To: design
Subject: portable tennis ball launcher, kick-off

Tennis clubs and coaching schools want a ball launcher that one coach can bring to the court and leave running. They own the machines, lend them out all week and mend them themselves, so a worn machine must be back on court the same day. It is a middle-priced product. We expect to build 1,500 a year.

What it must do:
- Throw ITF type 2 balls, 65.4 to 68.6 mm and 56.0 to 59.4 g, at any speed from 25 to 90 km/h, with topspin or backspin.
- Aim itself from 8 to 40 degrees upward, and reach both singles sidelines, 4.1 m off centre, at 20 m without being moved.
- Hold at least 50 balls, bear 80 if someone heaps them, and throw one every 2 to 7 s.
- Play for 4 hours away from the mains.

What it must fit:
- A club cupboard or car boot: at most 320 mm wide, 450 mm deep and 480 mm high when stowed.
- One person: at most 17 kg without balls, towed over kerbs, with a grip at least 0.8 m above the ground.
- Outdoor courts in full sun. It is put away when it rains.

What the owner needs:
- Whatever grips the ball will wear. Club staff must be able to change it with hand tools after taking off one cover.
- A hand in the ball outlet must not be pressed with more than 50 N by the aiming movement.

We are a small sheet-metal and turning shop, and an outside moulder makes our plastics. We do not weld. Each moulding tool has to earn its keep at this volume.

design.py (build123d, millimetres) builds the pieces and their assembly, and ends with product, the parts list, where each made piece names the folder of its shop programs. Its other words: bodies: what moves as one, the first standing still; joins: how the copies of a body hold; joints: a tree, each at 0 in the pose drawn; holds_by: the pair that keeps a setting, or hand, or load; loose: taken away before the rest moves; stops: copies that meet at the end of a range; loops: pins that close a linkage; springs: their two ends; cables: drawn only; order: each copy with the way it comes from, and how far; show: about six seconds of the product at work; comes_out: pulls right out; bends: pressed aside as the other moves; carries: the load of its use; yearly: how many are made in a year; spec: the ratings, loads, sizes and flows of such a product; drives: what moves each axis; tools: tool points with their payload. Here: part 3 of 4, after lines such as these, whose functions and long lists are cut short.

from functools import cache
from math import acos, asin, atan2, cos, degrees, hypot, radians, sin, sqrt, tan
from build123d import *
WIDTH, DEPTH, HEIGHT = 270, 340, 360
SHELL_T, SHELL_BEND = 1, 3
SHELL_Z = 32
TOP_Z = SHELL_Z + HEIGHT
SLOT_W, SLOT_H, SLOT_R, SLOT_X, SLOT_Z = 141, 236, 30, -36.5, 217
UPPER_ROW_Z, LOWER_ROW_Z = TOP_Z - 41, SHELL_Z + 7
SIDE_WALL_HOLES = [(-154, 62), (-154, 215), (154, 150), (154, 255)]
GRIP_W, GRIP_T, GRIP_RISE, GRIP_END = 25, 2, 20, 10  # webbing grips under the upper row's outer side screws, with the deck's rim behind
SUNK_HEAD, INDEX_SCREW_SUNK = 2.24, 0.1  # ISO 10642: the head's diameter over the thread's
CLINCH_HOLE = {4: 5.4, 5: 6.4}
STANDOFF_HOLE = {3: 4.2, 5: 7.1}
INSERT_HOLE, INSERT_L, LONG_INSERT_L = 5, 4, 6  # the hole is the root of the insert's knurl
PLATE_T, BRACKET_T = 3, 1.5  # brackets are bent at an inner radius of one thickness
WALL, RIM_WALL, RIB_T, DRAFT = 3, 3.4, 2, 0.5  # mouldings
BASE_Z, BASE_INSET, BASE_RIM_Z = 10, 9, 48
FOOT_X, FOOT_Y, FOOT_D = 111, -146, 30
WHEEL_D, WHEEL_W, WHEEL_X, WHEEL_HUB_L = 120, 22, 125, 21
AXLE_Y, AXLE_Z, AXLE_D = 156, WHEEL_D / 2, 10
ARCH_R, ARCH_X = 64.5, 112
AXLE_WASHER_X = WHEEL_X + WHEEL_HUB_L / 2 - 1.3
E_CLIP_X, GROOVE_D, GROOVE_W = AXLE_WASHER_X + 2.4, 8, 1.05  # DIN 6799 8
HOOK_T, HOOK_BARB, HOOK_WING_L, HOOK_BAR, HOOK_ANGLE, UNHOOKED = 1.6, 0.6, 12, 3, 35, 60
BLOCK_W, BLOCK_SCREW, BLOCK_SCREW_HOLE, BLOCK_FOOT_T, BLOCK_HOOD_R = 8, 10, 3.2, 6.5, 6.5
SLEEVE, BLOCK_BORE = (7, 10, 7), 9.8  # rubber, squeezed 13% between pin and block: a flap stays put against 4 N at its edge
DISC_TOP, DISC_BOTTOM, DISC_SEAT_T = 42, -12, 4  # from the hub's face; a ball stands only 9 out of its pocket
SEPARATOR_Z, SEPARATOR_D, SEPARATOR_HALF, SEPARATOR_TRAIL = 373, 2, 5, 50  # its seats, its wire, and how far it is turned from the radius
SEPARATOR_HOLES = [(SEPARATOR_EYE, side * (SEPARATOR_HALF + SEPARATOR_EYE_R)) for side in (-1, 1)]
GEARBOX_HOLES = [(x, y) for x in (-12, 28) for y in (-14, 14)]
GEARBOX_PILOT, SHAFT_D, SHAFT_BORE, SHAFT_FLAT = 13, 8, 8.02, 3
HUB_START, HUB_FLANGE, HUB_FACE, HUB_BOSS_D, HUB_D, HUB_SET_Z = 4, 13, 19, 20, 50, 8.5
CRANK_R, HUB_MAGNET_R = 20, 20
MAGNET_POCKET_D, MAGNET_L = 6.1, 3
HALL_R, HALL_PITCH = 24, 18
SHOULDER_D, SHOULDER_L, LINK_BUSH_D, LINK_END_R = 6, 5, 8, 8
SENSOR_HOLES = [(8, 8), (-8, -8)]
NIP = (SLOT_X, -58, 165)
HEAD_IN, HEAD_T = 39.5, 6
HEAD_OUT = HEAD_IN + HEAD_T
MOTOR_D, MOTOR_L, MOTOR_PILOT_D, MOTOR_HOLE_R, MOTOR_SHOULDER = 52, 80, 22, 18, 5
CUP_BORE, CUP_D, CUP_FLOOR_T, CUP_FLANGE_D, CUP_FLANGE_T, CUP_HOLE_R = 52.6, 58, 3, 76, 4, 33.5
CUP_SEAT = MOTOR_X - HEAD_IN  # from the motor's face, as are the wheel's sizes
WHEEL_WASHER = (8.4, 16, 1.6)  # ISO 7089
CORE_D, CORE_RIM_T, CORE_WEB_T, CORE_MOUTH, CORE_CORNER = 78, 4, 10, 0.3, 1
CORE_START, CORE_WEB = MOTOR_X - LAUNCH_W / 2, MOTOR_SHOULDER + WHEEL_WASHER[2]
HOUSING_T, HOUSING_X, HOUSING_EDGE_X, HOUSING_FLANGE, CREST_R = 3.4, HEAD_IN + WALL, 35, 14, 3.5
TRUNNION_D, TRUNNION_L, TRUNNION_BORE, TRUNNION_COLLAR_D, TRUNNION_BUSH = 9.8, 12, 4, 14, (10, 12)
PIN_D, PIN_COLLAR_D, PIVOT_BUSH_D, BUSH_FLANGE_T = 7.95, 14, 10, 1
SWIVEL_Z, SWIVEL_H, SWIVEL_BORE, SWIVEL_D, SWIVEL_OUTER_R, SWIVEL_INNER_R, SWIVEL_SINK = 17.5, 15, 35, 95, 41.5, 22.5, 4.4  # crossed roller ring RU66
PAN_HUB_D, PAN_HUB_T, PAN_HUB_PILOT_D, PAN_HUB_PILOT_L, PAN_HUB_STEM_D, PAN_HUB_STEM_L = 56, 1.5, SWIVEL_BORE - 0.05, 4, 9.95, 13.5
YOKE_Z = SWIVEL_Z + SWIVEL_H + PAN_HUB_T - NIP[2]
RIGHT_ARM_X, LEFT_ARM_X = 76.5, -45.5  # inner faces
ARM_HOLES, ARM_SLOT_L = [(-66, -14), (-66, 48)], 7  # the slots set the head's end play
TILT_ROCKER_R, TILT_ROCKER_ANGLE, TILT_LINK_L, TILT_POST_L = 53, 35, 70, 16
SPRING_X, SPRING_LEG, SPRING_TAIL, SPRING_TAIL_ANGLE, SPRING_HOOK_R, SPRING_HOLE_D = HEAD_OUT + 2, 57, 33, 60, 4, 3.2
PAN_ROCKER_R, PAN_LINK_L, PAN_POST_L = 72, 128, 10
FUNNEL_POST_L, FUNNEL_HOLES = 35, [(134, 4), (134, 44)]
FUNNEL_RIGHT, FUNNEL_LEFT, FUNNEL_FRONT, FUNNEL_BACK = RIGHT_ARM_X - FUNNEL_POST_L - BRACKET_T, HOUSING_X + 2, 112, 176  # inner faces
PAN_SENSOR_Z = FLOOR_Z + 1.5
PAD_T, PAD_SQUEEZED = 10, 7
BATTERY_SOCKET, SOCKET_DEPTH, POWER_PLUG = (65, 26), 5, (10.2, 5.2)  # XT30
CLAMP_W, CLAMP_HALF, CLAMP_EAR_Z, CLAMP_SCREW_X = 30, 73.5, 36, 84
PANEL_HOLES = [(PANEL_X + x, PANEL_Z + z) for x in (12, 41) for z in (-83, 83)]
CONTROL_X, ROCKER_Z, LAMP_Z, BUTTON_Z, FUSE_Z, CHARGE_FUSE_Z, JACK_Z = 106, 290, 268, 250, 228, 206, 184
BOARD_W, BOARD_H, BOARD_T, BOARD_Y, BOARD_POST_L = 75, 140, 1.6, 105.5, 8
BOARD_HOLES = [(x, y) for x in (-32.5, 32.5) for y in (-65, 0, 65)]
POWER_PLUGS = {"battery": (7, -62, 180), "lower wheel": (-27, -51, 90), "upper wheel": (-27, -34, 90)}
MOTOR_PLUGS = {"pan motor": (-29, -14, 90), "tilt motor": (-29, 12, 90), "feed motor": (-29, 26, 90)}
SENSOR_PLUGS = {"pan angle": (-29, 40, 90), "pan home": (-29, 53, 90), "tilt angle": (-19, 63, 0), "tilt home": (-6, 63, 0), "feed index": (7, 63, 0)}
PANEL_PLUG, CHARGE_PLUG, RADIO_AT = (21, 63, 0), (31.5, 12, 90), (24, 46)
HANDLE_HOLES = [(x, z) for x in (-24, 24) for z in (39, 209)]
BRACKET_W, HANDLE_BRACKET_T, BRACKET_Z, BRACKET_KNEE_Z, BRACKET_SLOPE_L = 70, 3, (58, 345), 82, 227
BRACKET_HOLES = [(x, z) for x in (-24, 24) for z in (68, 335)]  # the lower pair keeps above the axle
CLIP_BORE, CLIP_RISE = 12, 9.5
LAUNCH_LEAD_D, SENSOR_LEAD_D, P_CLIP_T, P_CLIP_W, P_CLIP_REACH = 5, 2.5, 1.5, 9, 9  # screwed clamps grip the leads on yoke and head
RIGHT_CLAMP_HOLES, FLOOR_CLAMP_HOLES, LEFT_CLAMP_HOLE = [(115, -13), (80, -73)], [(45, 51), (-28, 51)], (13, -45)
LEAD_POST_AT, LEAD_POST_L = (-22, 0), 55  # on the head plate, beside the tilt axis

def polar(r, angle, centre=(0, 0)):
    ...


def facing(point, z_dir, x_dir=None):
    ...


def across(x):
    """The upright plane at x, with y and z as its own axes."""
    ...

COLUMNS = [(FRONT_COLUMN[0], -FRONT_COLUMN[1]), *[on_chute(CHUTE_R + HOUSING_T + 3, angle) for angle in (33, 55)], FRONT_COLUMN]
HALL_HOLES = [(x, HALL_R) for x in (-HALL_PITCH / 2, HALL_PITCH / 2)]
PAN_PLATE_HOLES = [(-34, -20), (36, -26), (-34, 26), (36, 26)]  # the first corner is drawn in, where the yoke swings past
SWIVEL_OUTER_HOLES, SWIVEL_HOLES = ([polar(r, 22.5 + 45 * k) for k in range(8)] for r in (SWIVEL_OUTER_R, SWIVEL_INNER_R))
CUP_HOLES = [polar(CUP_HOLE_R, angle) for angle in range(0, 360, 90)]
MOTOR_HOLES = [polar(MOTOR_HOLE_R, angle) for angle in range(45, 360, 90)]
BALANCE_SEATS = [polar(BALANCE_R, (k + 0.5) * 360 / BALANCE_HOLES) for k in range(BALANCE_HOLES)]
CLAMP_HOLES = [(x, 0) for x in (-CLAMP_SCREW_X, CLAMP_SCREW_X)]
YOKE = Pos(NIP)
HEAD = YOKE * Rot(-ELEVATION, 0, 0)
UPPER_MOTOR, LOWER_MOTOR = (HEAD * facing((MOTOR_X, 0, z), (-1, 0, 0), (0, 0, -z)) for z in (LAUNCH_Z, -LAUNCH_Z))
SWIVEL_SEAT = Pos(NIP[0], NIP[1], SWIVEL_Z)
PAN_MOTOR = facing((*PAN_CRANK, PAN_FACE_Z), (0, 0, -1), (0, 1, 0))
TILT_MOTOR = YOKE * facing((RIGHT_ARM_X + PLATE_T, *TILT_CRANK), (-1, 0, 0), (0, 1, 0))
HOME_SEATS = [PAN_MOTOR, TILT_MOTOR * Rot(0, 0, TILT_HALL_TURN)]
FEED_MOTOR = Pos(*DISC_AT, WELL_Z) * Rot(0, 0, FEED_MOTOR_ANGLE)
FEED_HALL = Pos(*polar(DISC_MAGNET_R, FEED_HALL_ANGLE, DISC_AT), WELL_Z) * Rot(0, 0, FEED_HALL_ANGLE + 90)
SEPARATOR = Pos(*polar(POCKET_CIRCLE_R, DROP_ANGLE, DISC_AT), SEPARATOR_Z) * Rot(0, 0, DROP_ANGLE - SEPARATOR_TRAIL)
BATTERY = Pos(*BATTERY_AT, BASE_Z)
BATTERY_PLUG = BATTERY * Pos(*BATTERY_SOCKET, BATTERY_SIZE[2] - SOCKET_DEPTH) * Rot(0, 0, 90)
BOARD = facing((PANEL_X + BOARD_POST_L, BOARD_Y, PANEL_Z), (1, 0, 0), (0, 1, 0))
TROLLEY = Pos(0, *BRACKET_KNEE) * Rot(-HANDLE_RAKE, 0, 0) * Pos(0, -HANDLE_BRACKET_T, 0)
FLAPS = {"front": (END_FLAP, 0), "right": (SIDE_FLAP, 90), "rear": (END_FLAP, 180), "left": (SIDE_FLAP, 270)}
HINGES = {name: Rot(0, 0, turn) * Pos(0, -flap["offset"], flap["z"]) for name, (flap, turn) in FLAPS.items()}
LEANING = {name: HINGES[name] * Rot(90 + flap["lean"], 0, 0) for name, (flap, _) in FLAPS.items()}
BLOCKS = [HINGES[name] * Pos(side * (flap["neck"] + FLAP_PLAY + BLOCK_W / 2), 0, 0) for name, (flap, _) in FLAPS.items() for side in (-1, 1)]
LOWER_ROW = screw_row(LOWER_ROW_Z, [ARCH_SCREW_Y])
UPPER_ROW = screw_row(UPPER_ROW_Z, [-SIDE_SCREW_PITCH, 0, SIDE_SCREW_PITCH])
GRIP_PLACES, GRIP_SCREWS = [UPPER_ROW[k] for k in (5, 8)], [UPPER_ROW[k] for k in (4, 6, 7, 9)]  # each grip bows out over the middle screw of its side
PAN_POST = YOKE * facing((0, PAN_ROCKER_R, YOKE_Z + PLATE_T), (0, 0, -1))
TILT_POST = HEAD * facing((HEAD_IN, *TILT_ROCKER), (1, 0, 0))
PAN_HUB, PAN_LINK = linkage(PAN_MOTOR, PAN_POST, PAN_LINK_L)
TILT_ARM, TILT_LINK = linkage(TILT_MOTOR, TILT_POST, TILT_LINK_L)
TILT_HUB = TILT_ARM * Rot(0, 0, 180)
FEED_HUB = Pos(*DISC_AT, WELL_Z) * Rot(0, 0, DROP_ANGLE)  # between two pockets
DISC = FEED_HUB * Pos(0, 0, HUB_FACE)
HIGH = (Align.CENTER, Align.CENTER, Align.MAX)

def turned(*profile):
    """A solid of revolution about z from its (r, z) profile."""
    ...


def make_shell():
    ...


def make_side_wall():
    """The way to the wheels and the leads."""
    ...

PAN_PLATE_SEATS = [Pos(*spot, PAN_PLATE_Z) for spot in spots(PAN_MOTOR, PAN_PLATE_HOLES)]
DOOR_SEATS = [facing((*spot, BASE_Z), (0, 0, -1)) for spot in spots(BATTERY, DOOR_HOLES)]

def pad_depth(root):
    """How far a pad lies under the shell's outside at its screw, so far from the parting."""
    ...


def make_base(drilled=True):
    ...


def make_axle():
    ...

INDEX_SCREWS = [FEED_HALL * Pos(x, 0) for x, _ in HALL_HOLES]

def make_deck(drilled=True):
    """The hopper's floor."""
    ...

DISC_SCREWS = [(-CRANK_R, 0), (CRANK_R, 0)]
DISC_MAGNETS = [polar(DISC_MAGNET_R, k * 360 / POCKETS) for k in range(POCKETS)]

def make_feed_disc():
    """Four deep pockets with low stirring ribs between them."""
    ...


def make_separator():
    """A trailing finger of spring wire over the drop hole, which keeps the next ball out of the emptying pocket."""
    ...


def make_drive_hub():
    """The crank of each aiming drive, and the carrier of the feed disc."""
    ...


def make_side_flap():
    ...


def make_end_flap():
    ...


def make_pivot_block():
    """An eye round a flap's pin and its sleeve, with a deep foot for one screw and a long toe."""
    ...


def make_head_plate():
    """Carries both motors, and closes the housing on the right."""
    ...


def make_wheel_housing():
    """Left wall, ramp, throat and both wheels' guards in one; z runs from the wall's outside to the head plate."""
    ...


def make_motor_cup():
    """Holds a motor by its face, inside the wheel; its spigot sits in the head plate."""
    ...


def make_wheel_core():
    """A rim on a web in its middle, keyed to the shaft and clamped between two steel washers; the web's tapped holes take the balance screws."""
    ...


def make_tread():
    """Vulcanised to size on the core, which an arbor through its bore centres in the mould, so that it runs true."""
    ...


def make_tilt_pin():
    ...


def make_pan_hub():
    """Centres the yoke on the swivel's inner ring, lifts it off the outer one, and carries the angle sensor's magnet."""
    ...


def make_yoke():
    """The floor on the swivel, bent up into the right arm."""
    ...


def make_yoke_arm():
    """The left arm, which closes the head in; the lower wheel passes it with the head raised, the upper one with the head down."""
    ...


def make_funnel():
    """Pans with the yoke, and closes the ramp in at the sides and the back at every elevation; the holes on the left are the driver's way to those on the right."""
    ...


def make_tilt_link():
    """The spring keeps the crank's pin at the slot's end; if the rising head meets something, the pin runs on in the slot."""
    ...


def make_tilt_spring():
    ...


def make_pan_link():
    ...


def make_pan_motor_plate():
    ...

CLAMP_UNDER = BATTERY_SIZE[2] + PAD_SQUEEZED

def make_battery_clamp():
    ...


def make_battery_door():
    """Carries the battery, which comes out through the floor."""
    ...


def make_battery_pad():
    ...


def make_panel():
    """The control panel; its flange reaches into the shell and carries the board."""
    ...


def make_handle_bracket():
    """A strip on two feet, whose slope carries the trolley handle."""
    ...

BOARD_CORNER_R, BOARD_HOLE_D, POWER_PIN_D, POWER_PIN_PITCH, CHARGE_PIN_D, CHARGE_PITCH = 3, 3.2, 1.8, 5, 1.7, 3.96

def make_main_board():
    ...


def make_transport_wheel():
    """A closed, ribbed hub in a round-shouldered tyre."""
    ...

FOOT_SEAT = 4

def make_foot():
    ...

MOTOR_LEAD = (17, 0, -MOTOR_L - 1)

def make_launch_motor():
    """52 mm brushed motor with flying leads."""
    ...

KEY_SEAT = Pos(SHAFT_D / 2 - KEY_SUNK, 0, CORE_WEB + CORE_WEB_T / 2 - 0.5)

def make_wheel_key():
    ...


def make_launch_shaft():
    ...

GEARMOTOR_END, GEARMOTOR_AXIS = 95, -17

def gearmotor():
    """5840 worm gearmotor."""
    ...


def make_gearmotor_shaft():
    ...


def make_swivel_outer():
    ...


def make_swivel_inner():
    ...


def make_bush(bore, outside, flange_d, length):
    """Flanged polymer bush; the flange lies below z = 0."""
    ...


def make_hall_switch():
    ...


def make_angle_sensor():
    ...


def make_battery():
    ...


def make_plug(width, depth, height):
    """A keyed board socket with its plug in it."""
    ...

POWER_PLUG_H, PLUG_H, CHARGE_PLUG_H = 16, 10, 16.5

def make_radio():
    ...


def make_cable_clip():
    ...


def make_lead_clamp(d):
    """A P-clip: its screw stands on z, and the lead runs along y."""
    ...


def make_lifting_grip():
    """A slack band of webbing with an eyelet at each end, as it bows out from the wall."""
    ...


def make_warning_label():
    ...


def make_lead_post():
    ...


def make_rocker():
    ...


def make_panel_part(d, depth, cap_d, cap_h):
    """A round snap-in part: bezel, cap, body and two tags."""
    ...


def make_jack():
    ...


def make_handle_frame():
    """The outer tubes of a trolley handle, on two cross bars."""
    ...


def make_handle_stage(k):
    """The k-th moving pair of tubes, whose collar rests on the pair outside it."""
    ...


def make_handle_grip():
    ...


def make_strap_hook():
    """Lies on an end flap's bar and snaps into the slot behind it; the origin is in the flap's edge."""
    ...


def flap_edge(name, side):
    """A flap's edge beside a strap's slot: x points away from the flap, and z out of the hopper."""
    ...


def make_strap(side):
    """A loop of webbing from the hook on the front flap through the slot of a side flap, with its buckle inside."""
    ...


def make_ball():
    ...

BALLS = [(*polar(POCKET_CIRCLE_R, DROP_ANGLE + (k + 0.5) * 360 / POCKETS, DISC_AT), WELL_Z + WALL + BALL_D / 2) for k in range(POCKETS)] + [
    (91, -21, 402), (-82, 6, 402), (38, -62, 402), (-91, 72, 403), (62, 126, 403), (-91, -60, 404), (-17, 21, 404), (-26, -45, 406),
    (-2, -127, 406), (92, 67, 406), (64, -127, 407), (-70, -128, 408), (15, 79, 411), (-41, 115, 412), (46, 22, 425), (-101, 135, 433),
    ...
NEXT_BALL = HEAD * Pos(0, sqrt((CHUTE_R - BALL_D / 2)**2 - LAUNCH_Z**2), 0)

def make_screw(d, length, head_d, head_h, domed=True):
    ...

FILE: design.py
def button_screw(d, length):
    return make_screw(d, length, 1.9 * d, 0.55 * d)


def pan_screw(length):
    return make_screw(3, length, 5.6, 2.4)


def tapping_screw(d, length):
    return make_screw(d, length, 1.9 * d, 0.83 * d)


def sunk_screw(d, length):
    r, head = d / 2, SUNK_HEAD * d / 2
    with BuildPart() as part:
        add(turned((0, -length), (0.8 * r, -length), (r, 0.2 * r - length), (r, r - head), (head, 0), (0, 0)))
        with BuildSketch():
            RegularPolygon(0.3 * d, 6, major_radius=False)
        extrude(amount=-0.4 * d, mode=Mode.SUBTRACT)
    return part.part


def make_shoulder_screw():
    with BuildPart() as part:
        add(make_screw(SHOULDER_D - 0.03, SHOULDER_L + 0.7, 10, 4.5, False))
        with Locations((0, 0, -SHOULDER_L)):
            Box(10, 10, 1, align=HIGH, mode=Mode.SUBTRACT)
            Cylinder(2.5, 8, align=HIGH)
    return part.part


@cache
def ring(bore, outside, z0, z1):
    return turned((bore / 2, z0), (outside / 2, z0), (outside / 2, z1), (bore / 2, z1))


def make_nut(d, flats, height):
    with BuildPart() as part:
        with BuildSketch():
            RegularPolygon(flats / 2, 6, major_radius=False)
            Circle(d / 2, mode=Mode.SUBTRACT)
        extrude(amount=height)
    return part.part


def make_clinch_nut(d, body_d):
    return turned((d / 2, -0.9), (CLINCH_HOLE[d] / 2, -0.9), (CLINCH_HOLE[d] / 2, 0), (body_d / 2, 0), (body_d / 2, 2), (d / 2, 2))


def make_e_clip():
    with BuildPart() as part:
        add(ring(GROOVE_D, 16, 0, 1))
        with Locations((6, 0)):
            Box(12, 6.5, 3, mode=Mode.SUBTRACT)
    return part.part


def on(frame, points, z=0, down=False):
    """Places at points of a frame; down turns them over."""
    return [frame * Pos(x, y, z) * Rot(180 * down, 0, 0) for x, y in points]


AIM_MOTORS, LAUNCH_MOTORS = [PAN_MOTOR, TILT_MOTOR], [UPPER_MOTOR, LOWER_MOTOR]
HUBS = [PAN_HUB, TILT_HUB, FEED_HUB]
LINK_ENDS = [PAN_LINK, PAN_LINK * Pos(PAN_LINK_L, 0), TILT_LINK, TILT_LINK * Pos(TILT_LINK_L, 0)]
AXLE_ENDS = [facing((0, AXLE_Y, AXLE_Z), (side, 0, 0), (0, 1, 0)) for side in (1, -1)]
FEET = [Pos(side * FOOT_X, FOOT_Y, BASE_Z) for side in (-1, 1)]
TILT_PIN, TRUNNION = HEAD * facing((HEAD_OUT, 0, 0), (1, 0, 0)), HEAD * facing((-HOUSING_X, 0, 0), (-1, 0, 0))
PAN_PIVOT = SWIVEL_SEAT * Pos(0, 0, SWIVEL_H)
EYES = [block * across(-BLOCK_W / 2).location for block in BLOCKS]
STRAPS = [("Right strap-1", "front", "right", 1), ("Right strap-2", "rear", "left", 1), ("Left strap-1", "front", "left", -1), ("Left strap-2", "rear", "right", -1)]
HOOKS = [flap_edge(end, side) for _, end, _, side in STRAPS]
LEFT_WALL = across(-WIDTH / 2).location  # on the returns' outside, z pointing in
REAR = Plane.XZ.offset(-DEPTH / 2).location  # on the rear wall's outside, z pointing in

CONTROLS = {z: facing((CONTROL_X, DEPTH / 2 + BRACKET_T, z), (0, 1, 0), (0, 0, 1)) for z in (ROCKER_Z, LAMP_Z, BUTTON_Z, FUSE_Z, CHARGE_FUSE_Z, JACK_Z)}
TILT_SENSOR_POST_L = 12
TILT_SENSOR = YOKE * across(LEFT_ARM_X - TILT_SENSOR_POST_L - BOARD_T).location
PAN_SENSOR = Pos(NIP[0], NIP[1], PAN_SENSOR_Z)
# Cable clips on the right wall, the rear wall and the yoke; the last three hold the service loops beside the panel
CLIPS = [facing((WIDTH / 2 - SHELL_T, y, z), (-1, 0, 0), (0, 1, 0)) for y, z in ((30, 192), (38, 160), (138, 148), (138, 222), (138, 322))]
CLIPS[2:2] = [facing((95, DEPTH / 2 - SHELL_T, 110), (0, -1, 0), (0, 0, 1)), YOKE * facing((RIGHT_ARM_X + PLATE_T, 110, -2), (1, 0, 0), (0, 1, 0))]
HALF_TURN = Rot(0, 0, 180)


def at_head(x):
    return HEAD * across(x).location


def at_yoke(x):
    return YOKE * across(x).location


# Lead clamps: two on the right arm and two on the head's post; then the tilt sensor's, on the yoke's floor and the left arm
LEAD_POST = at_head(HEAD_OUT) * Pos(LEAD_POST_AT)
LEAD_CLAMPS = [YOKE * facing((RIGHT_ARM_X, *hole), (-1, 0, 0), (0, *side)) for hole, side in zip(RIGHT_CLAMP_HOLES, (polar(1, -50), (0, 1)))]
LEAD_CLAMPS += [LEAD_POST * Pos(0, 0, LEAD_POST_L + 2 * P_CLIP_T * k) * Rot(0, 0, turn) for k, turn in enumerate((90, -90))]
SENSOR_CLAMPS = [YOKE * facing((*hole, YOKE_Z + PLATE_T), (0, 0, 1), (0, 1, 0)) for hole in FLOOR_CLAMP_HOLES]
SENSOR_CLAMPS += [YOKE * facing((LEFT_ARM_X - PLATE_T, *LEFT_CLAMP_HOLE), (-1, 0, 0), (0, 1, 0))]


def plug_place(x, y, turn):
    return BOARD * Pos(x, y, BOARD_T) * Rot(0, 0, turn)


if __name__ == "__main__":
    side_flap, end_flap, block, wheel, foot = make_side_flap(), make_end_flap(), make_pivot_block(), make_transport_wheel(), make_foot()
    right_strap, left_strap, hook, sleeve = make_strap(1), make_strap(-1), make_strap_hook(), ring(*SLEEVE[:2], 0, SLEEVE[2])
    hub, cup, core, tread, key = make_drive_hub(), make_motor_cup(), make_wheel_core(), make_tread(), make_wheel_key()
    motor, motor_shaft, geared_shaft = make_launch_motor(), make_launch_shaft(), make_gearmotor_shaft()
    hall, angle_sensor, shoulder_screw, e_clip = make_hall_switch(), make_angle_sensor(), make_shoulder_screw(), make_e_clip()
    link_bush, wheel_washer = make_bush(SHOULDER_D, LINK_BUSH_D, 12, SHOULDER_L - 0.2), ring(*WHEEL_WASHER[:2], 0, WHEEL_WASHER[2])
    magnet, set_screw, funnel_post = turned((0, 0), (3, 0), (3, MAGNET_L), (0, MAGNET_L)), turned((0, -6), (1.5, -6), (2, -5.5), (2, 0), (0, 0)), make_nut(4, 7, FUNNEL_POST_L)
    wheel_nut, small_nut, clinch_nut, handle_nut = make_nut(8, 13, 9.2), make_nut(3, 5.5, 4), make_clinch_nut(4, 7.9), make_clinch_nut(5, 8.7)
    cable_clip, grip, ball, insert, long_insert = make_cable_clip(), make_lifting_grip(), make_ball(), ring(4, INSERT_HOLE, -INSERT_L, 0), ring(4, INSERT_HOLE, -LONG_INSERT_L, 0)
    power_plug, motor_plug, sensor_plug = make_plug(*POWER_PLUG, POWER_PLUG_H), make_plug(7.4, 5.8, PLUG_H), make_plug(9.9, 5.8, PLUG_H)
    lead_clamp, sensor_clamp, fuse_holder = make_lead_clamp(LAUNCH_LEAD_D), make_lead_clamp(SENSOR_LEAD_D), make_panel_part(12, 30, 11, 8)
    assembly = Compound(children=[
        Location() * make_base(),  # Base-1
        Location() * make_shell(),  # Shell-1
        Location() * make_side_wall(),  # Side wall-1
        Location() * make_deck(),  # Deck-1
        *[place * Pos(0, 0, -pad_depth(SHELL_Z - LOWER_ROW_Z)) * insert for place in LOWER_ROW],  # Insert
        *[place * Pos(0, 0, -pad_depth(TOP_Z - UPPER_ROW_Z)) * insert for place in UPPER_ROW],  # Insert
        *[place * insert for place in PAN_PLATE_SEATS + DOOR_SEATS],  # Insert
        *[place * button_screw(4, 6) for place in LOWER_ROW + UPPER_ROW[:4] + GRIP_PLACES],  # Shell screw
        *[place * grip for place in GRIP_PLACES],  # Lifting grip
        *[place * Pos(0, 0, GRIP_T) * button_screw(4, 8) for place in GRIP_SCREWS],  # Grip screw
        facing(((SLOT_X + SLOT_W / 2 + WIDTH / 2) / 2, -DEPTH / 2, SLOT_Z), (0, -1, 0), (1, 0, 0)) * make_warning_label(),  # Warning label-1
        *[place * clinch_nut for place in on(LEFT_WALL, SIDE_WALL_HOLES, SHELL_T)],  # Wall nut
        *[place * button_screw(4, 6) for place in on(LEFT_WALL, SIDE_WALL_HOLES, -SHELL_T, True)],  # Wall screw
        *[place * foot for place in FEET],  # Foot
        *[place * Pos(0, 0, -FOOT_SEAT) * Rot(180, 0, 0) * tapping_screw(4.2, 16) for place in FEET],  # Foot screw
        AXLE_ENDS[0] * make_axle(),  # Axle-1
        *[place * Pos(0, 0, WHEEL_X) * wheel for place in AXLE_ENDS],  # Transport wheel
        *[place * Pos(0, 0, z) * ring(10.5, 20, 0, 2) for z in (ARCH_X + 0.1, AXLE_WASHER_X) for place in AXLE_ENDS],  # Axle washer
        *[place * Pos(0, 0, E_CLIP_X + 0.02) * e_clip for place in AXLE_ENDS],  # Axle clip
        Location() * make_handle_bracket(),  # Handle bracket-1
        TROLLEY * make_handle_frame(),  # Handle frame-1
        TROLLEY * make_handle_stage(1),  # Handle middle-1
        TROLLEY * make_handle_stage(2),  # Handle upper-1
        TROLLEY * make_handle_grip(),  # Handle grip-1
        *[place * handle_nut for place in on(REAR, BRACKET_HOLES, SHELL_T) + on(TROLLEY * Plane.XZ.location, HANDLE_HOLES, HANDLE_BRACKET_T)],  # Handle nut
        *[place * button_screw(5, 8) for place in on(REAR, BRACKET_HOLES, -HANDLE_BRACKET_T, True)],  # Bracket screw
        *[place * button_screw(5, 10) for place in on(TROLLEY * Plane.XZ.location, HANDLE_HOLES, -5, True)],  # Handle screw

        LEANING["front"] * end_flap,  # End flap-1
        LEANING["rear"] * end_flap,  # End flap-2
        LEANING["right"] * side_flap,  # Side flap-1
        LEANING["left"] * Rot(0, 180, 0) * side_flap,  # Side flap-2
        *[place * block for place in EYES],  # Pivot block
        *[place * Pos(0, 0, (BLOCK_W - SLEEVE[2]) / 2) * sleeve for place in EYES],  # Friction sleeve
        *[place * Pos(0, BLOCK_SCREW, BLOCK_FOOT_T - BLOCK_HOOD_R) * tapping_screw(2.9, 16) for place in BLOCKS],  # Block screw
        *[place * hook for place in HOOKS],  # Strap hook
        *[turn * right_strap for turn in (Location(), HALF_TURN)],  # Right strap
        *[turn * left_strap for turn in (Location(), HALF_TURN)],  # Left strap

        FEED_MOTOR * gearmotor(),  # Feed gearmotor-1
        FEED_HUB * geared_shaft,  # Feed shaft-1
        DISC * make_feed_disc(),  # Feed disc-1
        *[place * ring(5.3, 10, 0, 1) for place in on(DISC, DISC_SCREWS, DISC_SEAT_T)],  # Disc washer
        *[place * make_screw(5, 12, 8.5, 5, False) for place in on(DISC, DISC_SCREWS, DISC_SEAT_T + 1)],  # Disc screw
        SEPARATOR * make_separator(),  # Separator-1
        *[place * tapping_screw(4.2, 9.5) for place in on(SEPARATOR, SEPARATOR_HOLES, SEPARATOR_D)],  # Separator screw

        *[place * gearmotor() for place in AIM_MOTORS],  # Aim gearmotor
        *[place * geared_shaft for place in HUBS[:2]],  # Aim shaft
        *[place * button_screw(4, 10) for frame in AIM_MOTORS + [FEED_MOTOR] for place in on(frame, GEARBOX_HOLES, PLATE_T)],  # Gearmotor screw
        *[place * hub for place in HUBS],  # Drive hub
        *[place * facing((0, -SHAFT_FLAT - 6, HUB_SET_Z), (0, -1, 0)) * set_screw for place in HUBS],  # Hub set screw
        PAN_LINK * Pos(0, 0, BUSH_FLANGE_T + 0.1) * make_pan_link(),  # Pan link-1
        TILT_LINK * Pos(0, 0, BUSH_FLANGE_T + 0.1) * make_tilt_link(),  # Tilt link-1
        *[place * Pos(0, 0, BUSH_FLANGE_T + 0.1) * link_bush for place in LINK_ENDS],  # Link bush
        *[place * Pos(0, 0, SHOULDER_L) * shoulder_screw for place in LINK_ENDS[:3]],  # Shoulder screw
        LINK_ENDS[3] * Rot(180, 0, 0) * shoulder_screw,  # Shoulder screw-4
        PAN_POST * ring(5, STANDOFF_HOLE[5], 0, PAN_POST_L),  # Pan post-1
        TILT_POST * ring(5, STANDOFF_HOLE[5], 0, TILT_POST_L),  # Tilt post-1
        PAN_MOTOR * make_pan_motor_plate(),  # Pan motor plate-1
        *[place * button_screw(4, 8) for place in on(PAN_MOTOR, PAN_PLATE_HOLES, 0, True)],  # Pan plate screw

        *[place * long_insert for place in on(SWIVEL_SEAT, SWIVEL_OUTER_HOLES)],  # Swivel insert
        SWIVEL_SEAT * make_swivel_outer(),  # Swivel outer ring-1
        SWIVEL_SEAT * make_swivel_inner(),  # Swivel inner ring-1
        *[place * make_screw(4, 16, 7, 4, False) for place in on(PAN_PIVOT, SWIVEL_OUTER_HOLES, -SWIVEL_SINK)],  # Swivel screw
        PAN_PIVOT * make_pan_hub(),  # Pan hub-1
        YOKE * make_yoke(),  # Yoke-1
        *[place * button_screw(4, 12) for place in on(YOKE, SWIVEL_HOLES, YOKE_Z + PLATE_T)],  # Yoke screw
        YOKE * make_yoke_arm(),  # Yoke arm-1
        *[place * button_screw(4, 10) for place in on(YOKE, ARM_HOLES, YOKE_Z + 2 * PLATE_T)],  # Arm screw
        *[place * clinch_nut for place in on(YOKE, ARM_HOLES, YOKE_Z, True)],  # Arm nut
        YOKE * facing((RIGHT_ARM_X, 0, 0), (1, 0, 0)) * make_bush(SHAFT_D, PIVOT_BUSH_D, 15, 5),  # Pivot bush-1
        YOKE * facing((LEFT_ARM_X, 0, 0), (-1, 0, 0)) * make_bush(*TRUNNION_BUSH, 17, 7),  # Trunnion bush-1
        YOKE * make_funnel(),  # Funnel-1
        *[place * funnel_post for place in on(at_yoke(RIGHT_ARM_X - FUNNEL_POST_L), FUNNEL_HOLES)],  # Funnel post
        *[place * button_screw(4, 10) for place in on(at_yoke(FUNNEL_RIGHT), FUNNEL_HOLES, 0, True) + on(at_yoke(RIGHT_ARM_X + PLATE_T), FUNNEL_HOLES)],  # Funnel screw

        at_head(HEAD_IN) * make_head_plate(),  # Head plate-1
        at_head(-HOUSING_X) * make_wheel_housing(),  # Wheel housing-1
        *[place * tapping_screw(4.2, 19) for place in on(at_head(HEAD_OUT), COLUMNS)],  # Housing screw
        TILT_PIN * make_tilt_pin(),  # Tilt pin-1
        at_yoke(SPRING_X) * make_tilt_spring(),  # Tilt spring-1
        TILT_PIN * Pos(0, 0, -HEAD_T) * Rot(180, 0, 0) * sunk_screw(5, 16),  # Pin screw-1
        *[place * cup for place in LAUNCH_MOTORS],  # Motor cup
        *[place * button_screw(4, 10) for frame in LAUNCH_MOTORS for place in on(frame, CUP_HOLES, CUP_SEAT + CUP_FLANGE_T)],  # Cup screw
        *[place * motor for place in LAUNCH_MOTORS],  # Launch motor
        *[place * motor_shaft for place in LAUNCH_MOTORS],  # Launch shaft
        *[place * button_screw(4, 10) for frame in LAUNCH_MOTORS for place in on(frame, MOTOR_HOLES, CUP_FLOOR_T)],  # Motor screw
        *[place * core for place in LAUNCH_MOTORS],  # Wheel core
        *[place * tread for place in LAUNCH_MOTORS],  # Tread
        *[place * Pos(*BALANCE_SEATS[0], CORE_WEB + CORE_WEB_T - 1) * set_screw for place in LAUNCH_MOTORS],  # Balance screw
        *[place * KEY_SEAT * key for place in LAUNCH_MOTORS],  # Wheel key
        *[place * Pos(0, 0, z) * wheel_washer for place in LAUNCH_MOTORS for z in (MOTOR_SHOULDER, CORE_WEB + CORE_WEB_T)],  # Wheel washer
        *[place * Pos(0, 0, CORE_WEB + CORE_WEB_T + WHEEL_WASHER[2]) * wheel_nut for place in LAUNCH_MOTORS],  # Wheel nut

        *[place * Pos(0, HUB_MAGNET_R, HUB_FLANGE) * magnet for place in HUBS[:2]],  # Magnet
        *[place * magnet for place in on(DISC, DISC_MAGNETS, DISC_BOTTOM)],  # Magnet
        *[place * magnet for place in (TRUNNION * Pos(0, 0, TRUNNION_L - MAGNET_L), PAN_PIVOT * Pos(0, 0, -PAN_HUB_STEM_L))],  # Sensor magnet
        *[place * Pos(0, HALL_R, PLATE_T) * hall for place in HOME_SEATS],  # Hall switch
        FEED_HALL * Pos(0, 0, -3) * hall,  # Hall switch-3
        *[place * pan_screw(6) for frame in HOME_SEATS for place in on(frame, HALL_HOLES, PLATE_T + 3)],  # Home switch screw
        *[place * Pos(0, 0, WALL - INDEX_SCREW_SUNK) * sunk_screw(3, 12) for place in INDEX_SCREWS],  # Index switch screw
        *[place * Pos(0, 0, -3) * Rot(180, 0, 0) * small_nut for place in INDEX_SCREWS],  # Index switch nut
        *[place * angle_sensor for place in (PAN_SENSOR, TILT_SENSOR)],  # Angle sensor
        *[place * tapping_screw(2.9, 9.5) for place in on(PAN_SENSOR, SENSOR_HOLES, BOARD_T)],  # Pan sensor screw
        *[place * ring(3, STANDOFF_HOLE[3], 0, TILT_SENSOR_POST_L) for place in on(at_yoke(LEFT_ARM_X), SENSOR_HOLES, 0, True)],  # Sensor post
        *[place * pan_screw(6) for place in on(TILT_SENSOR, SENSOR_HOLES, 0, True)],  # Tilt sensor screw

        BATTERY * make_battery(),  # Battery-1
        BATTERY_PLUG * power_plug,  # Battery plug-1
        BATTERY * Pos(0, 0, -BRACKET_T) * make_battery_door(),  # Battery door-1
        *[place * Pos(0, 0, BRACKET_T) * button_screw(4, 6) for place in DOOR_SEATS],  # Door screw
        BATTERY * make_battery_clamp(),  # Battery clamp-1
        BATTERY * Pos(0, 0, CLAMP_UNDER - PAD_T) * make_battery_pad(),  # Battery pad-1
        *[place * tapping_screw(4.2, 16) for place in on(BATTERY, CLAMP_HOLES, CLAMP_EAR_Z - BASE_Z + BRACKET_T)],  # Clamp screw
        Location() * make_panel(),  # Panel-1
        *[place * clinch_nut for place in on(REAR, PANEL_HOLES, SHELL_T)],  # Panel nut
        *[place * button_screw(4, 6) for place in on(REAR, PANEL_HOLES, -BRACKET_T, True)],  # Panel screw
        CONTROLS[ROCKER_Z] * make_rocker(),  # Main switch-1
        CONTROLS[LAMP_Z] * make_panel_part(8, 18, 6, 4),  # Lamp-1
        CONTROLS[BUTTON_Z] * make_panel_part(12, 20, 9, 5),  # Start button-1
        CONTROLS[FUSE_Z] * fuse_holder,  # Fuse holder-1
        CONTROLS[CHARGE_FUSE_Z] * fuse_holder,  # Charge fuse holder-1
        CONTROLS[JACK_Z] * make_jack(),  # Charge socket-1
        CONTROLS[JACK_Z] * Pos(0, 0, -BRACKET_T - 4) * make_nut(8, 13, 4),  # Socket nut-1
        BOARD * make_main_board(),  # Main board-1
        *[place * ring(3, STANDOFF_HOLE[3], 0, BOARD_POST_L) for place in on(BOARD, BOARD_HOLES, -BOARD_POST_L)],  # Board post
        *[place * pan_screw(6) for place in on(BOARD, BOARD_HOLES, BOARD_T)],  # Board screw
        plug_place(*POWER_PLUGS["battery"]) * power_plug,  # Power plug-1
        *[plug_place(*POWER_PLUGS[f"{name} wheel"]) * power_plug for name in ("lower", "upper")],  # Wheel plug
        *[plug_place(*spot) * motor_plug for spot in MOTOR_PLUGS.values()],  # Motor plug
        *[plug_place(*spot) * sensor_plug for spot in SENSOR_PLUGS.values()],  # Sensor plug
        plug_place(*PANEL_PLUG) * make_plug(12.4, 5.8, PLUG_H),  # Panel plug-1
        plug_place(*CHARGE_PLUG) * make_plug(11.8, 8.5, CHARGE_PLUG_H),  # Charge plug-1
        plug_place(*RADIO_AT, 0) * make_radio(),  # Radio-1
        *[place * cable_clip for place in CLIPS],  # Cable clip
        LEAD_POST * make_lead_post(),  # Lead post-1
        *[place * lead_clamp for place in LEAD_CLAMPS],  # Lead clamp
        *[place * sensor_clamp for place in SENSOR_CLAMPS],  # Sensor lead clamp
        *[place * Pos(0, 0, 2 * P_CLIP_T) * button_screw(4, 6) for place in LEAD_CLAMPS[:2] + SENSOR_CLAMPS],  # Lead clamp screw
        LEAD_CLAMPS[3] * Pos(0, 0, 2 * P_CLIP_T) * button_screw(4, 12),  # Lead post screw-1
        *[Pos(place) * ball for place in BALLS],  # Tennis ball
        NEXT_BALL * ball,  # Tennis ball-56
    ])


def copies(name, first, last=None):
    """Copies first to last, or 1 to first."""
    return [f"{name}-{k}" for k in (range(first, last + 1) if last else range(1, first + 1))]


def made(folder, material, finish, **more):
    return {"folder": folder, "material": material, "finish": finish, **more}


def unit(name, finish, material, grams, **more):
    return {"bought": name, "finish": finish, "material": material, "grams": grams, **more}


def thread(d, pitch, start, end, male=False):
    return {"male": male, "d": d, "pitch": pitch, "from": list(start), "to": list(end)}


def tapped(points, z0, z1):
    return [thread(4, 0.7, (x, y, z0), (x, y, z1)) for x, y in points]


def point(frame, *at):
    return list((frame * Pos(*at)).position)


def way(frame, *direction):
    return list((frame * Pos(*direction)).position - frame.position)


def hinge(name, parent, child, frame, **more):
    return {"name": name, "type": "hinge", "on": parent, "moves": child, "at": point(frame, 0, 0, 0), "axis": way(frame, 0, 0, 1), **more}


def put(names, frame, direction=(0, 0, 1), travel=40):
    """A step of assembly: the copies come from that direction of the frame."""
    return {"put": [names] if isinstance(names, str) else names, "from": way(frame, *direction), "travel": travel}


def each(names, frames, direction=(0, 0, 1), travel=15):
    return [put(name, frame, direction, travel) for name, frame in zip(names, frames)]


def group(name, first, *steps):
    return {"group": name, "steps": [{"put": [first] if isinstance(first, str) else first}, *steps]}


WORLD = Location()
UP, DOWN, LEFT, RIGHT, BACK, FRONT = (0, 0, 1), (0, 0, -1), (-1, 0, 0), (1, 0, 0), (0, 1, 0), (0, -1, 0)
BLACK, WHITE = "#101012 plastic", "#f2f2f4 paint"
LAUNCH_MOTOR = "brushed DC motor 52ZYT, 24 V 80 W 7000 rpm, two shielded ball bearings"
AIM_GEARMOTOR = "DC worm gear motor 5840-31ZY, 24 V 20 W, 290:1, 21 rpm, self-locking"
FEED_GEARMOTOR = "DC worm gear motor 5840-31ZY, 24 V 20 W, 670:1, 10 rpm, self-locking"
SWIVEL = "crossed roller ring RU66, 35 x 95 x 15, sealed"
HANDLE = "four-stage telescopic trolley handle with self-locking catch"
FLAP_COPIES = {"front": "End flap-1", "right": "Side flap-1", "rear": "End flap-2", "left": "Side flap-2"}
FOLDED = {name: 90 + sizes["lean"] for name, (sizes, _) in FLAPS.items()}
EMPTIED = {"unload": 300}  # the balls are taken out before the hopper is folded
LOOSENED = {end: {**EMPTIED, **{f"{end} {flank} strap": UNHOOKED for flank in ("right", "left")}} for end in ("front", "rear")}
ENDS_FOLDED = {**LOOSENED["front"], **LOOSENED["rear"], "front flap": FOLDED["front"], "rear flap": FOLDED["rear"] - 2}  # the rear flap comes to lie on the front one
THROWN, THROW = f"Tennis ball-{len(BALLS) + 1}", 400
PLUGS = ["Power plug-1"] + copies("Wheel plug", 2) + copies("Motor plug", 3) + copies("Sensor plug", 5) + ["Panel plug-1", "Charge plug-1"]


def geared_steps(k, case, shaft, frame):
    """A gearmotor on its plate, then its hub."""
    return [put([case, shaft], frame, DOWN), put(copies("Gearmotor screw", 4 * k - 3, 4 * k), frame), put(f"@hub {k}", frame), put(f"Hub set screw-{k}", HUBS[k - 1], FRONT, 10)]


def aiming_steps(k, name):
    """The hub and link are built aside; the drive goes on the plate that is there."""
    frame = AIM_MOTORS[k - 1]
    return [put(f"Hall switch-{k}", frame), put(copies("Home switch screw", 2 * k - 1, 2 * k), frame), *geared_steps(k, f"Aim gearmotor-{k}", f"Aim shaft-{k}", frame),
            put(f"@{name} link", frame), put(f"Shoulder screw-{2 * k - 1}", frame)]


def launch_steps(k):
    frame = LAUNCH_MOTORS[k - 1]
    return [put(f"@motor {k}", frame, UP, 90), put(copies("Cup screw", 4 * k - 3, 4 * k), frame), put(f"Wheel washer-{2 * k - 1}", frame), put(f"Wheel key-{k}", frame, RIGHT, 10),
            put(f"@launch wheel {k}", frame, UP, 70), put(f"Wheel washer-{2 * k}", frame), put(f"Wheel nut-{k}", frame)]


def flap_steps(k, name):
    """Sleeves go into the blocks, the blocks onto the flap's pins, and all of it onto the deck."""
    pair = (2 * k - 1, 2 * k)
    return [*[group(f"block {n}", f"Pivot block-{n}", put(f"Friction sleeve-{n}", EYES[n - 1], UP, 12)) for n in pair],
            group(f"{name} flap", FLAP_COPIES[name], *[put(f"@block {n}", HINGES[name], side, 15) for n, side in zip(pair, (LEFT, RIGHT))]),
            put(f"@{name} flap", WORLD, UP, 30), put(copies("Block screw", *pair), WORLD, UP, 12)]


ORDER = [
    *[group(f"hub {k}", f"Drive hub-{k}", put(f"Magnet-{k}", HUBS[k - 1], DOWN)) for k in (1, 2)],
    group("hub 3", "Drive hub-3"),
    group("pan link", "Pan link-1", put(copies("Link bush", 2), PAN_MOTOR, DOWN)),
    group("tilt link", "Tilt link-1", put(copies("Link bush", 3, 4), TILT_MOTOR, DOWN)),
    *[group(f"launch wheel {k}", f"Wheel core-{k}", {"put": [f"Tread-{k}"], "in_place": "poured"}, put(f"Balance screw-{k}", frame, UP, 30)) for k, frame in enumerate(LAUNCH_MOTORS, 1)],
    *[group(f"motor {k}", f"Motor cup-{k}", put([f"Launch motor-{k}", f"Launch shaft-{k}"], frame, DOWN, 70), put(copies("Motor screw", 4 * k - 3, 4 * k), frame))
      for k, frame in enumerate(LAUNCH_MOTORS, 1)],
    group("housing", "Wheel housing-1", put("Sensor magnet-1", HEAD, LEFT)),
    group("head", "Head plate-1", put("Tilt post-1", HEAD, LEFT), put("Tilt pin-1", HEAD, RIGHT), put("Pin screw-1", HEAD, LEFT), *launch_steps(1), *launch_steps(2),
          put("@housing", HEAD, LEFT, 100), put(copies("Housing screw", 4), HEAD, RIGHT), put("Tilt spring-1", HEAD, RIGHT)),
    group("yoke arm", "Yoke arm-1", put(copies("Sensor post", 2), YOKE, RIGHT), put("Trunnion bush-1", YOKE, RIGHT), put("Angle sensor-2", YOKE, LEFT), put(copies("Tilt sensor screw", 2), YOKE, LEFT),
          put("Sensor lead clamp-3", YOKE, LEFT), put("Lead clamp screw-5", YOKE, LEFT)),
    group("yoke", "Yoke-1", put("Pan post-1", YOKE), put(copies("Arm nut", 2), YOKE, DOWN), put("Pivot bush-1", YOKE, LEFT), put("Cable clip-4", YOKE, RIGHT),
          put(copies("Lead clamp", 2), YOKE, LEFT), put(copies("Lead clamp screw", 2), YOKE, LEFT), put(copies("Sensor lead clamp", 2), YOKE, UP, 15), put(copies("Lead clamp screw", 3, 4), YOKE, UP, 15),
          *aiming_steps(2, "tilt")),
    group("funnel", "Funnel-1", put(copies("Funnel post", 2), YOKE, RIGHT), put(copies("Funnel screw", 2), YOKE, LEFT, 110)),
    group("pan hub", "Pan hub-1", put("Sensor magnet-2", WORLD, DOWN)),
    group("pan drive", "Pan motor plate-1", *aiming_steps(1, "pan")),
    group("shell", "Shell-1", put(copies("Handle nut", 4) + copies("Panel nut", 4), WORLD, FRONT, 10), put(copies("Wall nut", 4), WORLD, RIGHT, 10),
          *[put(f"Cable clip-{k}", CLIPS[k - 1], UP, 15) for k in (1, 2, 3, 5, 6, 7)], put("Warning label-1", WORLD, FRONT, 15)),
    group("bracket", "Handle bracket-1", put(copies("Handle nut", 5, 8), TROLLEY, FRONT, 10)),
    group("disc", "Feed disc-1", put(copies("Magnet", 3, 6), WORLD, DOWN)),

    group("deck", "Deck-1", *each(copies("Insert", 7, 16), UPPER_ROW), *geared_steps(3, "Feed gearmotor-1", "Feed shaft-1", FEED_MOTOR),
          put(copies("Index switch screw", 2), WORLD), put("Hall switch-3", WORLD, DOWN), put(copies("Index switch nut", 2), WORLD, DOWN),
          put("@disc", WORLD, UP, 100), put(copies("Disc washer", 2), WORLD, UP, 60), put(copies("Disc screw", 2), WORLD, UP, 60), put("Separator-1", WORLD), put(copies("Separator screw", 2), WORLD)),
    group("board", "Main board-1", put(PLUGS + ["Radio-1"], BOARD)),
    group("panel", "Panel-1", put(copies("Board post", 6), BOARD, DOWN), put("@board", BOARD), put(copies("Board screw", 6), BOARD),
          put(["Main switch-1", "Lamp-1", "Start button-1", "Fuse holder-1", "Charge fuse holder-1", "Charge socket-1"], WORLD, BACK), put("Socket nut-1", WORLD, FRONT, 12)),
    group("clamp", "Battery clamp-1", put("Battery pad-1", WORLD, DOWN, 60)),
    group("battery", "Battery-1", put("Battery plug-1", WORLD)),
    {"put": ["Base-1"]}, *each(copies("Insert", 6) + copies("Insert", 17, 24), LOWER_ROW + PAN_PLATE_SEATS + DOOR_SEATS), put(copies("Swivel insert", 8), WORLD),
    put(copies("Foot", 2), WORLD, DOWN), put(copies("Foot screw", 2), WORLD, DOWN),
    put("Angle sensor-1", WORLD), put(copies("Pan sensor screw", 2), WORLD), put("@clamp", WORLD, UP, 120), put(copies("Clamp screw", 2), WORLD),
    put("@pan drive", WORLD, UP, 120), put(copies("Pan plate screw", 4), WORLD),
    put(["Swivel outer ring-1", "Swivel inner ring-1"], WORLD), put(copies("Swivel screw", 8), WORLD), put("@pan hub", WORLD),
    put("@yoke", WORLD, UP, 150), put(copies("Yoke screw", 8), WORLD), put("Shoulder screw-2", WORLD, DOWN),
    put("@head", WORLD) | {"path": [[-20, 0, 0], [0, 0, 260]]}, put("@yoke arm", YOKE, LEFT, 15) | {"path": [[-15, 0, 0], [0, 0, 60], [-60, 0, 0]]}, put(copies("Arm screw", 2), WORLD),
    put("Shoulder screw-4", YOKE, RIGHT, 60), put("@funnel", YOKE, BACK, 80), put(copies("Funnel screw", 3, 4), YOKE, RIGHT),
    *[put(name, HEAD, RIGHT) for name in ("Lead post-1", "Lead clamp-3", "Lead clamp-4", "Lead post screw-1")],
    put("@shell", WORLD, UP, 320), *each(copies("Shell screw", 5), LOWER_ROW), put("@deck", WORLD, UP, 140), *each(copies("Shell screw", 7, 11), UPPER_ROW),
    put("Lifting grip-1", WORLD, RIGHT), put(copies("Grip screw", 2), WORLD, RIGHT),
    put("@panel", WORLD, BACK, 120), put(copies("Panel screw", 4), WORLD, BACK),  # the leads are plugged in while the panel is still outside
    put("Side wall-1", WORLD, LEFT), put(copies("Wall screw", 4) + ["Shell screw-6", "Shell screw-12"], WORLD, LEFT),
    put("Lifting grip-2", WORLD, LEFT), put(copies("Grip screw", 3, 4), WORLD, LEFT),
    put("Axle-1", WORLD, RIGHT, 300),
    *[step for k, end in enumerate(AXLE_ENDS, 1) for step in (put(f"Axle washer-{k}", end), put(f"Transport wheel-{k}", end), put(f"Axle washer-{k + 2}", end), put(f"Axle clip-{k}", end, LEFT, 15))],
    put("@bracket", WORLD, BACK), put(copies("Bracket screw", 4), WORLD, BACK),
    put(["Handle frame-1", "Handle middle-1", "Handle upper-1", "Handle grip-1"], TROLLEY, BACK), put(copies("Handle screw", 4), TROLLEY, BACK),
    *[step for k, name in enumerate(FLAPS, 1) for step in flap_steps(k, name)],
    *each(copies("Strap hook", 4), HOOKS), *[{"put": [strap], "in_place": "threaded"} for strap, *_ in STRAPS],
    put("@battery", WORLD, DOWN, 100), put("Battery door-1", WORLD, DOWN), put(copies("Door screw", 4), WORLD, DOWN),
    put(THROWN, HEAD, FRONT, THROW), *[put(ball, WORLD, UP, 300) for ball in copies("Tennis ball", len(BALLS))],
]

CARRIERS = {"frame": WORLD, "yoke": YOKE, "head": HEAD}
RED_WIRE, BLACK_WIRE, GREY_WIRE = "#c0281e plastic", "black rubber", "grey plastic"


def cable(d, finish, *stations):
    """Stations are (body, point, direction), in that body's own frame."""
    return {"d": d, "finish": finish, "through": [[body, point(CARRIERS[body], *at), way(CARRIERS[body], *Vector(heading).normalized())] for body, at, heading in stations]}


def plug(name, beside=0):
    """The back of a plug on the main board, where its lead starts."""
    x, y, turn = {**POWER_PLUGS, **MOTOR_PLUGS, **SENSOR_PLUGS, "panel": PANEL_PLUG, "charge": CHARGE_PLUG}[name]
    height = POWER_PLUG_H if name in POWER_PLUGS else CHARGE_PLUG_H if name == "charge" else PLUG_H
    return "frame", point(plug_place(x, y, turn), beside, 0, height), RIGHT


def tag(z, depth, beside, heading):
    """A tag behind one of the panel's controls."""
    return "frame", point(CONTROLS[z], beside, 0, -depth), heading


def clip(k, heading, x=0, y=0):
    """The way through a cable clip."""
    body = "yoke" if k == 4 else "frame"
    return body, point(CARRIERS[body].inverse() * CLIPS[k - 1], 0, x, CLIP_RISE + y), heading


def end_of(body, frame, *at, heading):
    """A lead's entry into the unit that stands in that frame."""
    local = CARRIERS[body].inverse() * frame
    return body, point(local, *at), way(local, *heading)


def gripped(body, clamp, d, onward, beside=0):
    """Into a lead clamp and out of it, along its y or against it."""
    return [end_of(body, clamp, P_CLIP_REACH + beside, onward * y, d / 2 + P_CLIP_T, heading=(0, onward, 0)) for y in (-P_CLIP_W / 2, P_CLIP_W / 2)]


def fixed(x, y, z, heading):
    return "frame", (x, y, z), heading


def panning(x, y, z, heading):
    return "yoke", (x, y, z), heading


def pan_loop(x, y):
    """The slack that crosses the pan axis, from the shell's clip to the yoke's."""
    return clip(2, FRONT, x, y), panning(122, 48 + y, x - 4, LEFT), clip(4, BACK, x, y)


def along_right_arm(beside):
    """A tilt sensor's lead: round the arm's rear edge, and through both clamps on its inner face."""
    first, second = (gripped("yoke", clamp, LAUNCH_LEAD_D, onward, onward * beside) for clamp, onward in zip(LEAD_CLAMPS, (1, -1)))
    return panning(82, 152, -10 - beside, (-1, 0, 0)), *first, panning(71, 101 + beside, -46, (0, -0.4, -1)), *second


def into_launch_motor(k, side):
    """A launch motor's lead ends its slack at the head's clamp, and runs on from there without moving."""
    x = HEAD_OUT + LEAD_POST_L
    return (("head", (x + 26, -50, side * P_CLIP_REACH), LEFT), *gripped("head", LEAD_CLAMPS[k + 1], LAUNCH_LEAD_D, -side), ("head", (x + 6.5, -1, side * 32), (0, 0.1, side)),
            end_of("head", LAUNCH_MOTORS[k - 1], *MOTOR_LEAD, heading=UP))


def service_loop(name, k, lane, x, y):
    """From a plug back to the clip beside the panel's opening, and forward through it: long enough to plug in with the panel drawn out."""
    start, (_, (_, _, z), _) = plug(name), clip(k, FRONT, x, y)
    _, (_, plug_y, plug_z), _ = start
    turn = max(abs(z - plug_z) / 2, 12)
    return (start, fixed(lane, plug_y + 20, plug_z, BACK), fixed(lane, 141, plug_z, BACK),
            fixed(lane + 2, 141 + min(turn, 20), (z + plug_z) / 2, UP if z > plug_z else DOWN), clip(k, FRONT, x, y))


def battery_loop(beside):
    """From a pole in the battery's socket, through its plug, with the slack that lets the pack out through the floor."""
    y = BATTERY_PLUG.position.Y + beside
    pin = [end_of("frame", BATTERY_PLUG, beside, 0, z, heading=UP) for z in (0, POWER_PLUG_H)]
    return *pin, fixed(61, y, 104, RIGHT), fixed(73, y, 90, DOWN), fixed(66, y, 50, DOWN), fixed(79, y, 36, RIGHT), fixed(92, y, 50, UP)


GEARMOTOR_LEAD = (GEARMOTOR_END - 3, 9, GEARMOTOR_AXIS)

# Supply rails
#   25.6 V, 15 A peak: battery > 15 A fuse > main switch > J1 > board.
#   Wheel rail, 10 A peak: J1 > ideal diode U8 with MOSFET Q6, so that coasting wheels feed nothing back.
#   29.2 V, 2 A: charge socket > J15 > diode > J15 > 3 A fuse > 15 A fuse > battery, whose protection board ends the charge. The socket's pin is dead.
#     The 3 A fuse stands at the battery's end of the 0.5 mm2 wires; the link between the two fuses is 1.5 mm2.
#   5 V, 0.3 A: step-down converter U4 > controller U5, radio, sensors, lamp.
# Keys
#   The battery's lead fits only J1, the one male XT30; the wheels' J2 and J3 are female. The charge plug is the only JST VH.
# Stop
#   The main switch takes the supply from controller, pan, tilt and feed, and lets brake MOSFET Q3 close two resistors over both wheel motors: 2 s time constant.
# Drives
#   Lower and upper launch motor, 5 A each: comparator U6 cuts each pulse of driver U7 at that current > MOSFETs Q1, Q2 > J2, J3 > 2 x 1.5 mm2.
#     Both shafts point left, so the lower motor's lead is crossed in its plug: seen from the left, the upper wheel turns anticlockwise and the lower clockwise.
#   Pan and tilt gearmotor, 1.6 A each, and feed gearmotor, 0.85 A or 6 N m, at the current limit: H-bridges U1, U2, U3 > J4, J5, J6 > 2 x 0.33 mm2. Their worms hold.
# Inputs, 3 x 0.25 mm2
#   Pan angle J7, pan home J8, tilt angle J9, tilt home J10, feed index J11; lamp and start button J12.
CABLES = [
    cable(3, RED_WIRE, *battery_loop(-2.5), clip(3, UP, -3, 2), fixed(114, 124, 150, (0.2, -0.8, 1)), fixed(119, 106, 196, UP), fixed(110, 120, FUSE_Z + 3, BACK), tag(FUSE_Z, 30, 3, BACK)),
    cable(3, RED_WIRE, tag(FUSE_Z, 30, -3, FRONT), fixed(116, 130, FUSE_Z + 2, (0.5, 0, 1)), fixed(116, 134, 266, (-0.2, 0.2, 1)), tag(ROCKER_Z, 17.1, -3.5, BACK)),
    cable(3, RED_WIRE, plug("battery", 2.5), fixed(116, 114, 188, UP), fixed(117, 124, 272, UP), tag(ROCKER_Z, 17.1, 3.5, BACK)),
    cable(3, BLACK_WIRE, *battery_loop(2.5), clip(3, UP, 0, 3.5), fixed(100, 122, 136, FRONT), fixed(116, 102, 152, UP), (*plug("battery", -2.5)[:2], LEFT)),
    cable(3, RED_WIRE, tag(FUSE_Z, 30, -3, FRONT), fixed(CONTROL_X, 130, (FUSE_Z + CHARGE_FUSE_Z) / 2 - 3, DOWN), tag(CHARGE_FUSE_Z, 30, -3, BACK)),
    cable(1.8, RED_WIRE, plug("charge", -CHARGE_PITCH), fixed(113, 140, 232, (0, 0.3, -1)), fixed(114, 143, 198, DOWN), tag(JACK_Z, 13, 1.6, BACK)),
    cable(1.8, BLACK_WIRE, plug("charge"), fixed(115.5, 141, 234, (0, 0.3, -1)), fixed(116, 141, 196, DOWN), tag(JACK_Z, 13, -1.6, BACK)),
    cable(1.8, RED_WIRE, plug("charge", CHARGE_PITCH), fixed(112, 134, 241, (0, -0.3, -1)), fixed(111, 133, 218, DOWN), tag(CHARGE_FUSE_Z, 30, 3, BACK)),
    cable(1.5, RED_WIRE, plug("panel", -3.75), fixed(108, 122.5, 286, DOWN), fixed(107, 132, 272, (-0.1, 0.8, -0.4)), tag(LAMP_Z, 18, 2, BACK)),
    cable(1.5, BLACK_WIRE, plug("panel", -1.25), fixed(110, 124, 284, DOWN), fixed(109, 133, 268, (-0.1, 0.8, -0.4)), tag(LAMP_Z, 18, -2, BACK)),
    cable(1.5, GREY_WIRE, plug("panel", 1.25), fixed(112, 127, 280, DOWN), fixed(111, 137, 259, (-0.1, 0.7, -0.7)), tag(BUTTON_Z, 20, 3, BACK)),
    cable(1.5, BLACK_WIRE, plug("panel", 3.75), fixed(113, 130, 278, DOWN), fixed(112, 140, 255, (-0.1, 0.6, -0.8)), tag(BUTTON_Z, 20, -3, BACK)),
    cable(LAUNCH_LEAD_D, BLACK_WIRE, *service_loop("upper wheel", 5, 123, 2.8, 0), fixed(128, 84, 162, (0, -1, 0.5)), clip(1, FRONT, -2.8), fixed(128, 6, 160, DOWN),
          panning(153, 0, -72, FRONT), panning(152, -52, -26, UP), *into_launch_motor(1, 1)),
    cable(LAUNCH_LEAD_D, BLACK_WIRE, *service_loop("lower wheel", 5, 123, -2.8, 0), fixed(124, 84, 168, (0, -1, 0.5)), clip(1, FRONT, 2.8), fixed(122, 8, 156, DOWN),
          panning(146, 4, -86, FRONT), panning(146, -56, -44, UP), *into_launch_motor(2, -1)),
    cable(3.5, BLACK_WIRE, plug("pan motor"), fixed(114, 84, 200, (0, 0.3, -1)), fixed(112, 125, 144, (-0.2, 0.8, -1)), clip(3, DOWN, 3.5, 1), fixed(95, 128, 68, FRONT),
          end_of("frame", PAN_MOTOR, *GEARMOTOR_LEAD, heading=LEFT)),
    cable(3.5, BLACK_WIRE, *service_loop("tilt motor", 6, 120, 0, 2.5), fixed(130, 70, 196, DOWN), *pan_loop(0, 2.5), panning(96, 140, -12, BACK),
          panning(104, 174, -8, BACK), panning(105, 190, -22, DOWN), end_of("yoke", TILT_MOTOR, GEARMOTOR_END - 3, 0, GEARMOTOR_AXIS - 9, heading=LEFT)),
    cable(3.5, BLACK_WIRE, *service_loop("feed motor", 7, 120, 2, 0), fixed(127, 70, 298, FRONT), fixed(128, -22, 291, FRONT), fixed(113, -36, 291, LEFT),
          end_of("frame", FEED_MOTOR, *GEARMOTOR_LEAD, heading=LEFT)),
    cable(SENSOR_LEAD_D, GREY_WIRE, *service_loop("pan angle", 6, 124, 3.5, -1), fixed(131, 64, 196, DOWN), clip(2, FRONT, 3.5, -1), fixed(127, -10, 120, (0, -0.5, -1)), fixed(120, -54, 50, (-0.3, -0.2, -1)),
          fixed(70, NIP[1], 16, LEFT), fixed(-12, NIP[1], 15, LEFT), end_of("frame", PAN_SENSOR, 11.5, 0, 2, heading=LEFT)),
    cable(SENSOR_LEAD_D, GREY_WIRE, plug("pan home"), fixed(114, 82, 266, DOWN), fixed(115, 110, 160, (0, 0.5, -1)), clip(3, DOWN, 3.5, -2.5), fixed(100, 118, 38, FRONT), fixed(100, 52, 38, FRONT),
          end_of("frame", PAN_MOTOR, 12.75, HALL_R, PLATE_T + 1.5, heading=LEFT)),
    cable(SENSOR_LEAD_D, GREY_WIRE, *service_loop("tilt angle", 6, 127, -3, -1.5), fixed(131, 76, 196, DOWN), *pan_loop(-3, -1.5), *along_right_arm(SENSOR_LEAD_D / 2),
          panning(69, 62, -82, (-0.2, -0.1, -1)), panning(64, 60, -113, (-0.4, 0, -1)), *[at for clamp in SENSOR_CLAMPS[:2] for at in gripped("yoke", clamp, SENSOR_LEAD_D, 1)],
          panning(-46, 63, -117, (-1, 0, 1)), panning(-52, 52, -96, (0, -0.7, 1)), *gripped("yoke", SENSOR_CLAMPS[2], SENSOR_LEAD_D, -1), panning(-54, 23, -11, UP),
          end_of("yoke", TILT_SENSOR, 11.5, 0, 3, heading=LEFT)),
    cable(SENSOR_LEAD_D, GREY_WIRE, *service_loop("tilt home", 6, 124, 0, -3.5), fixed(131, 82, 196, DOWN), *pan_loop(0, -3.5), *along_right_arm(-SENSOR_LEAD_D / 2),
          panning(74, 63, -62, FRONT), end_of("yoke", HOME_SEATS[1], 12.75, HALL_R, PLATE_T + 1.5, heading=LEFT)),
    cable(SENSOR_LEAD_D, GREY_WIRE, *service_loop("feed index", 7, 117, -2.5, 0), fixed(112, 84, 305, (-0.5, -1, -0.1)), end_of("frame", FEED_HALL, 12.75, 0, -1.5, heading=LEFT)),
]

product = {
    "name": "Portable tennis ball launcher",
    "yearly": 1500,
    "pieces": {
        "Base": made("base", "PP-GF30", BLACK),
        "Shell": made("shell", "steel DC01", WHITE),
        "Side wall": made("side_wall", "steel DC01", WHITE),
        "Deck": made("deck", "ASA", BLACK),
        "End flap": made("end_flap", "ASA", BLACK),
        "Side flap": made("side_flap", "ASA", BLACK),
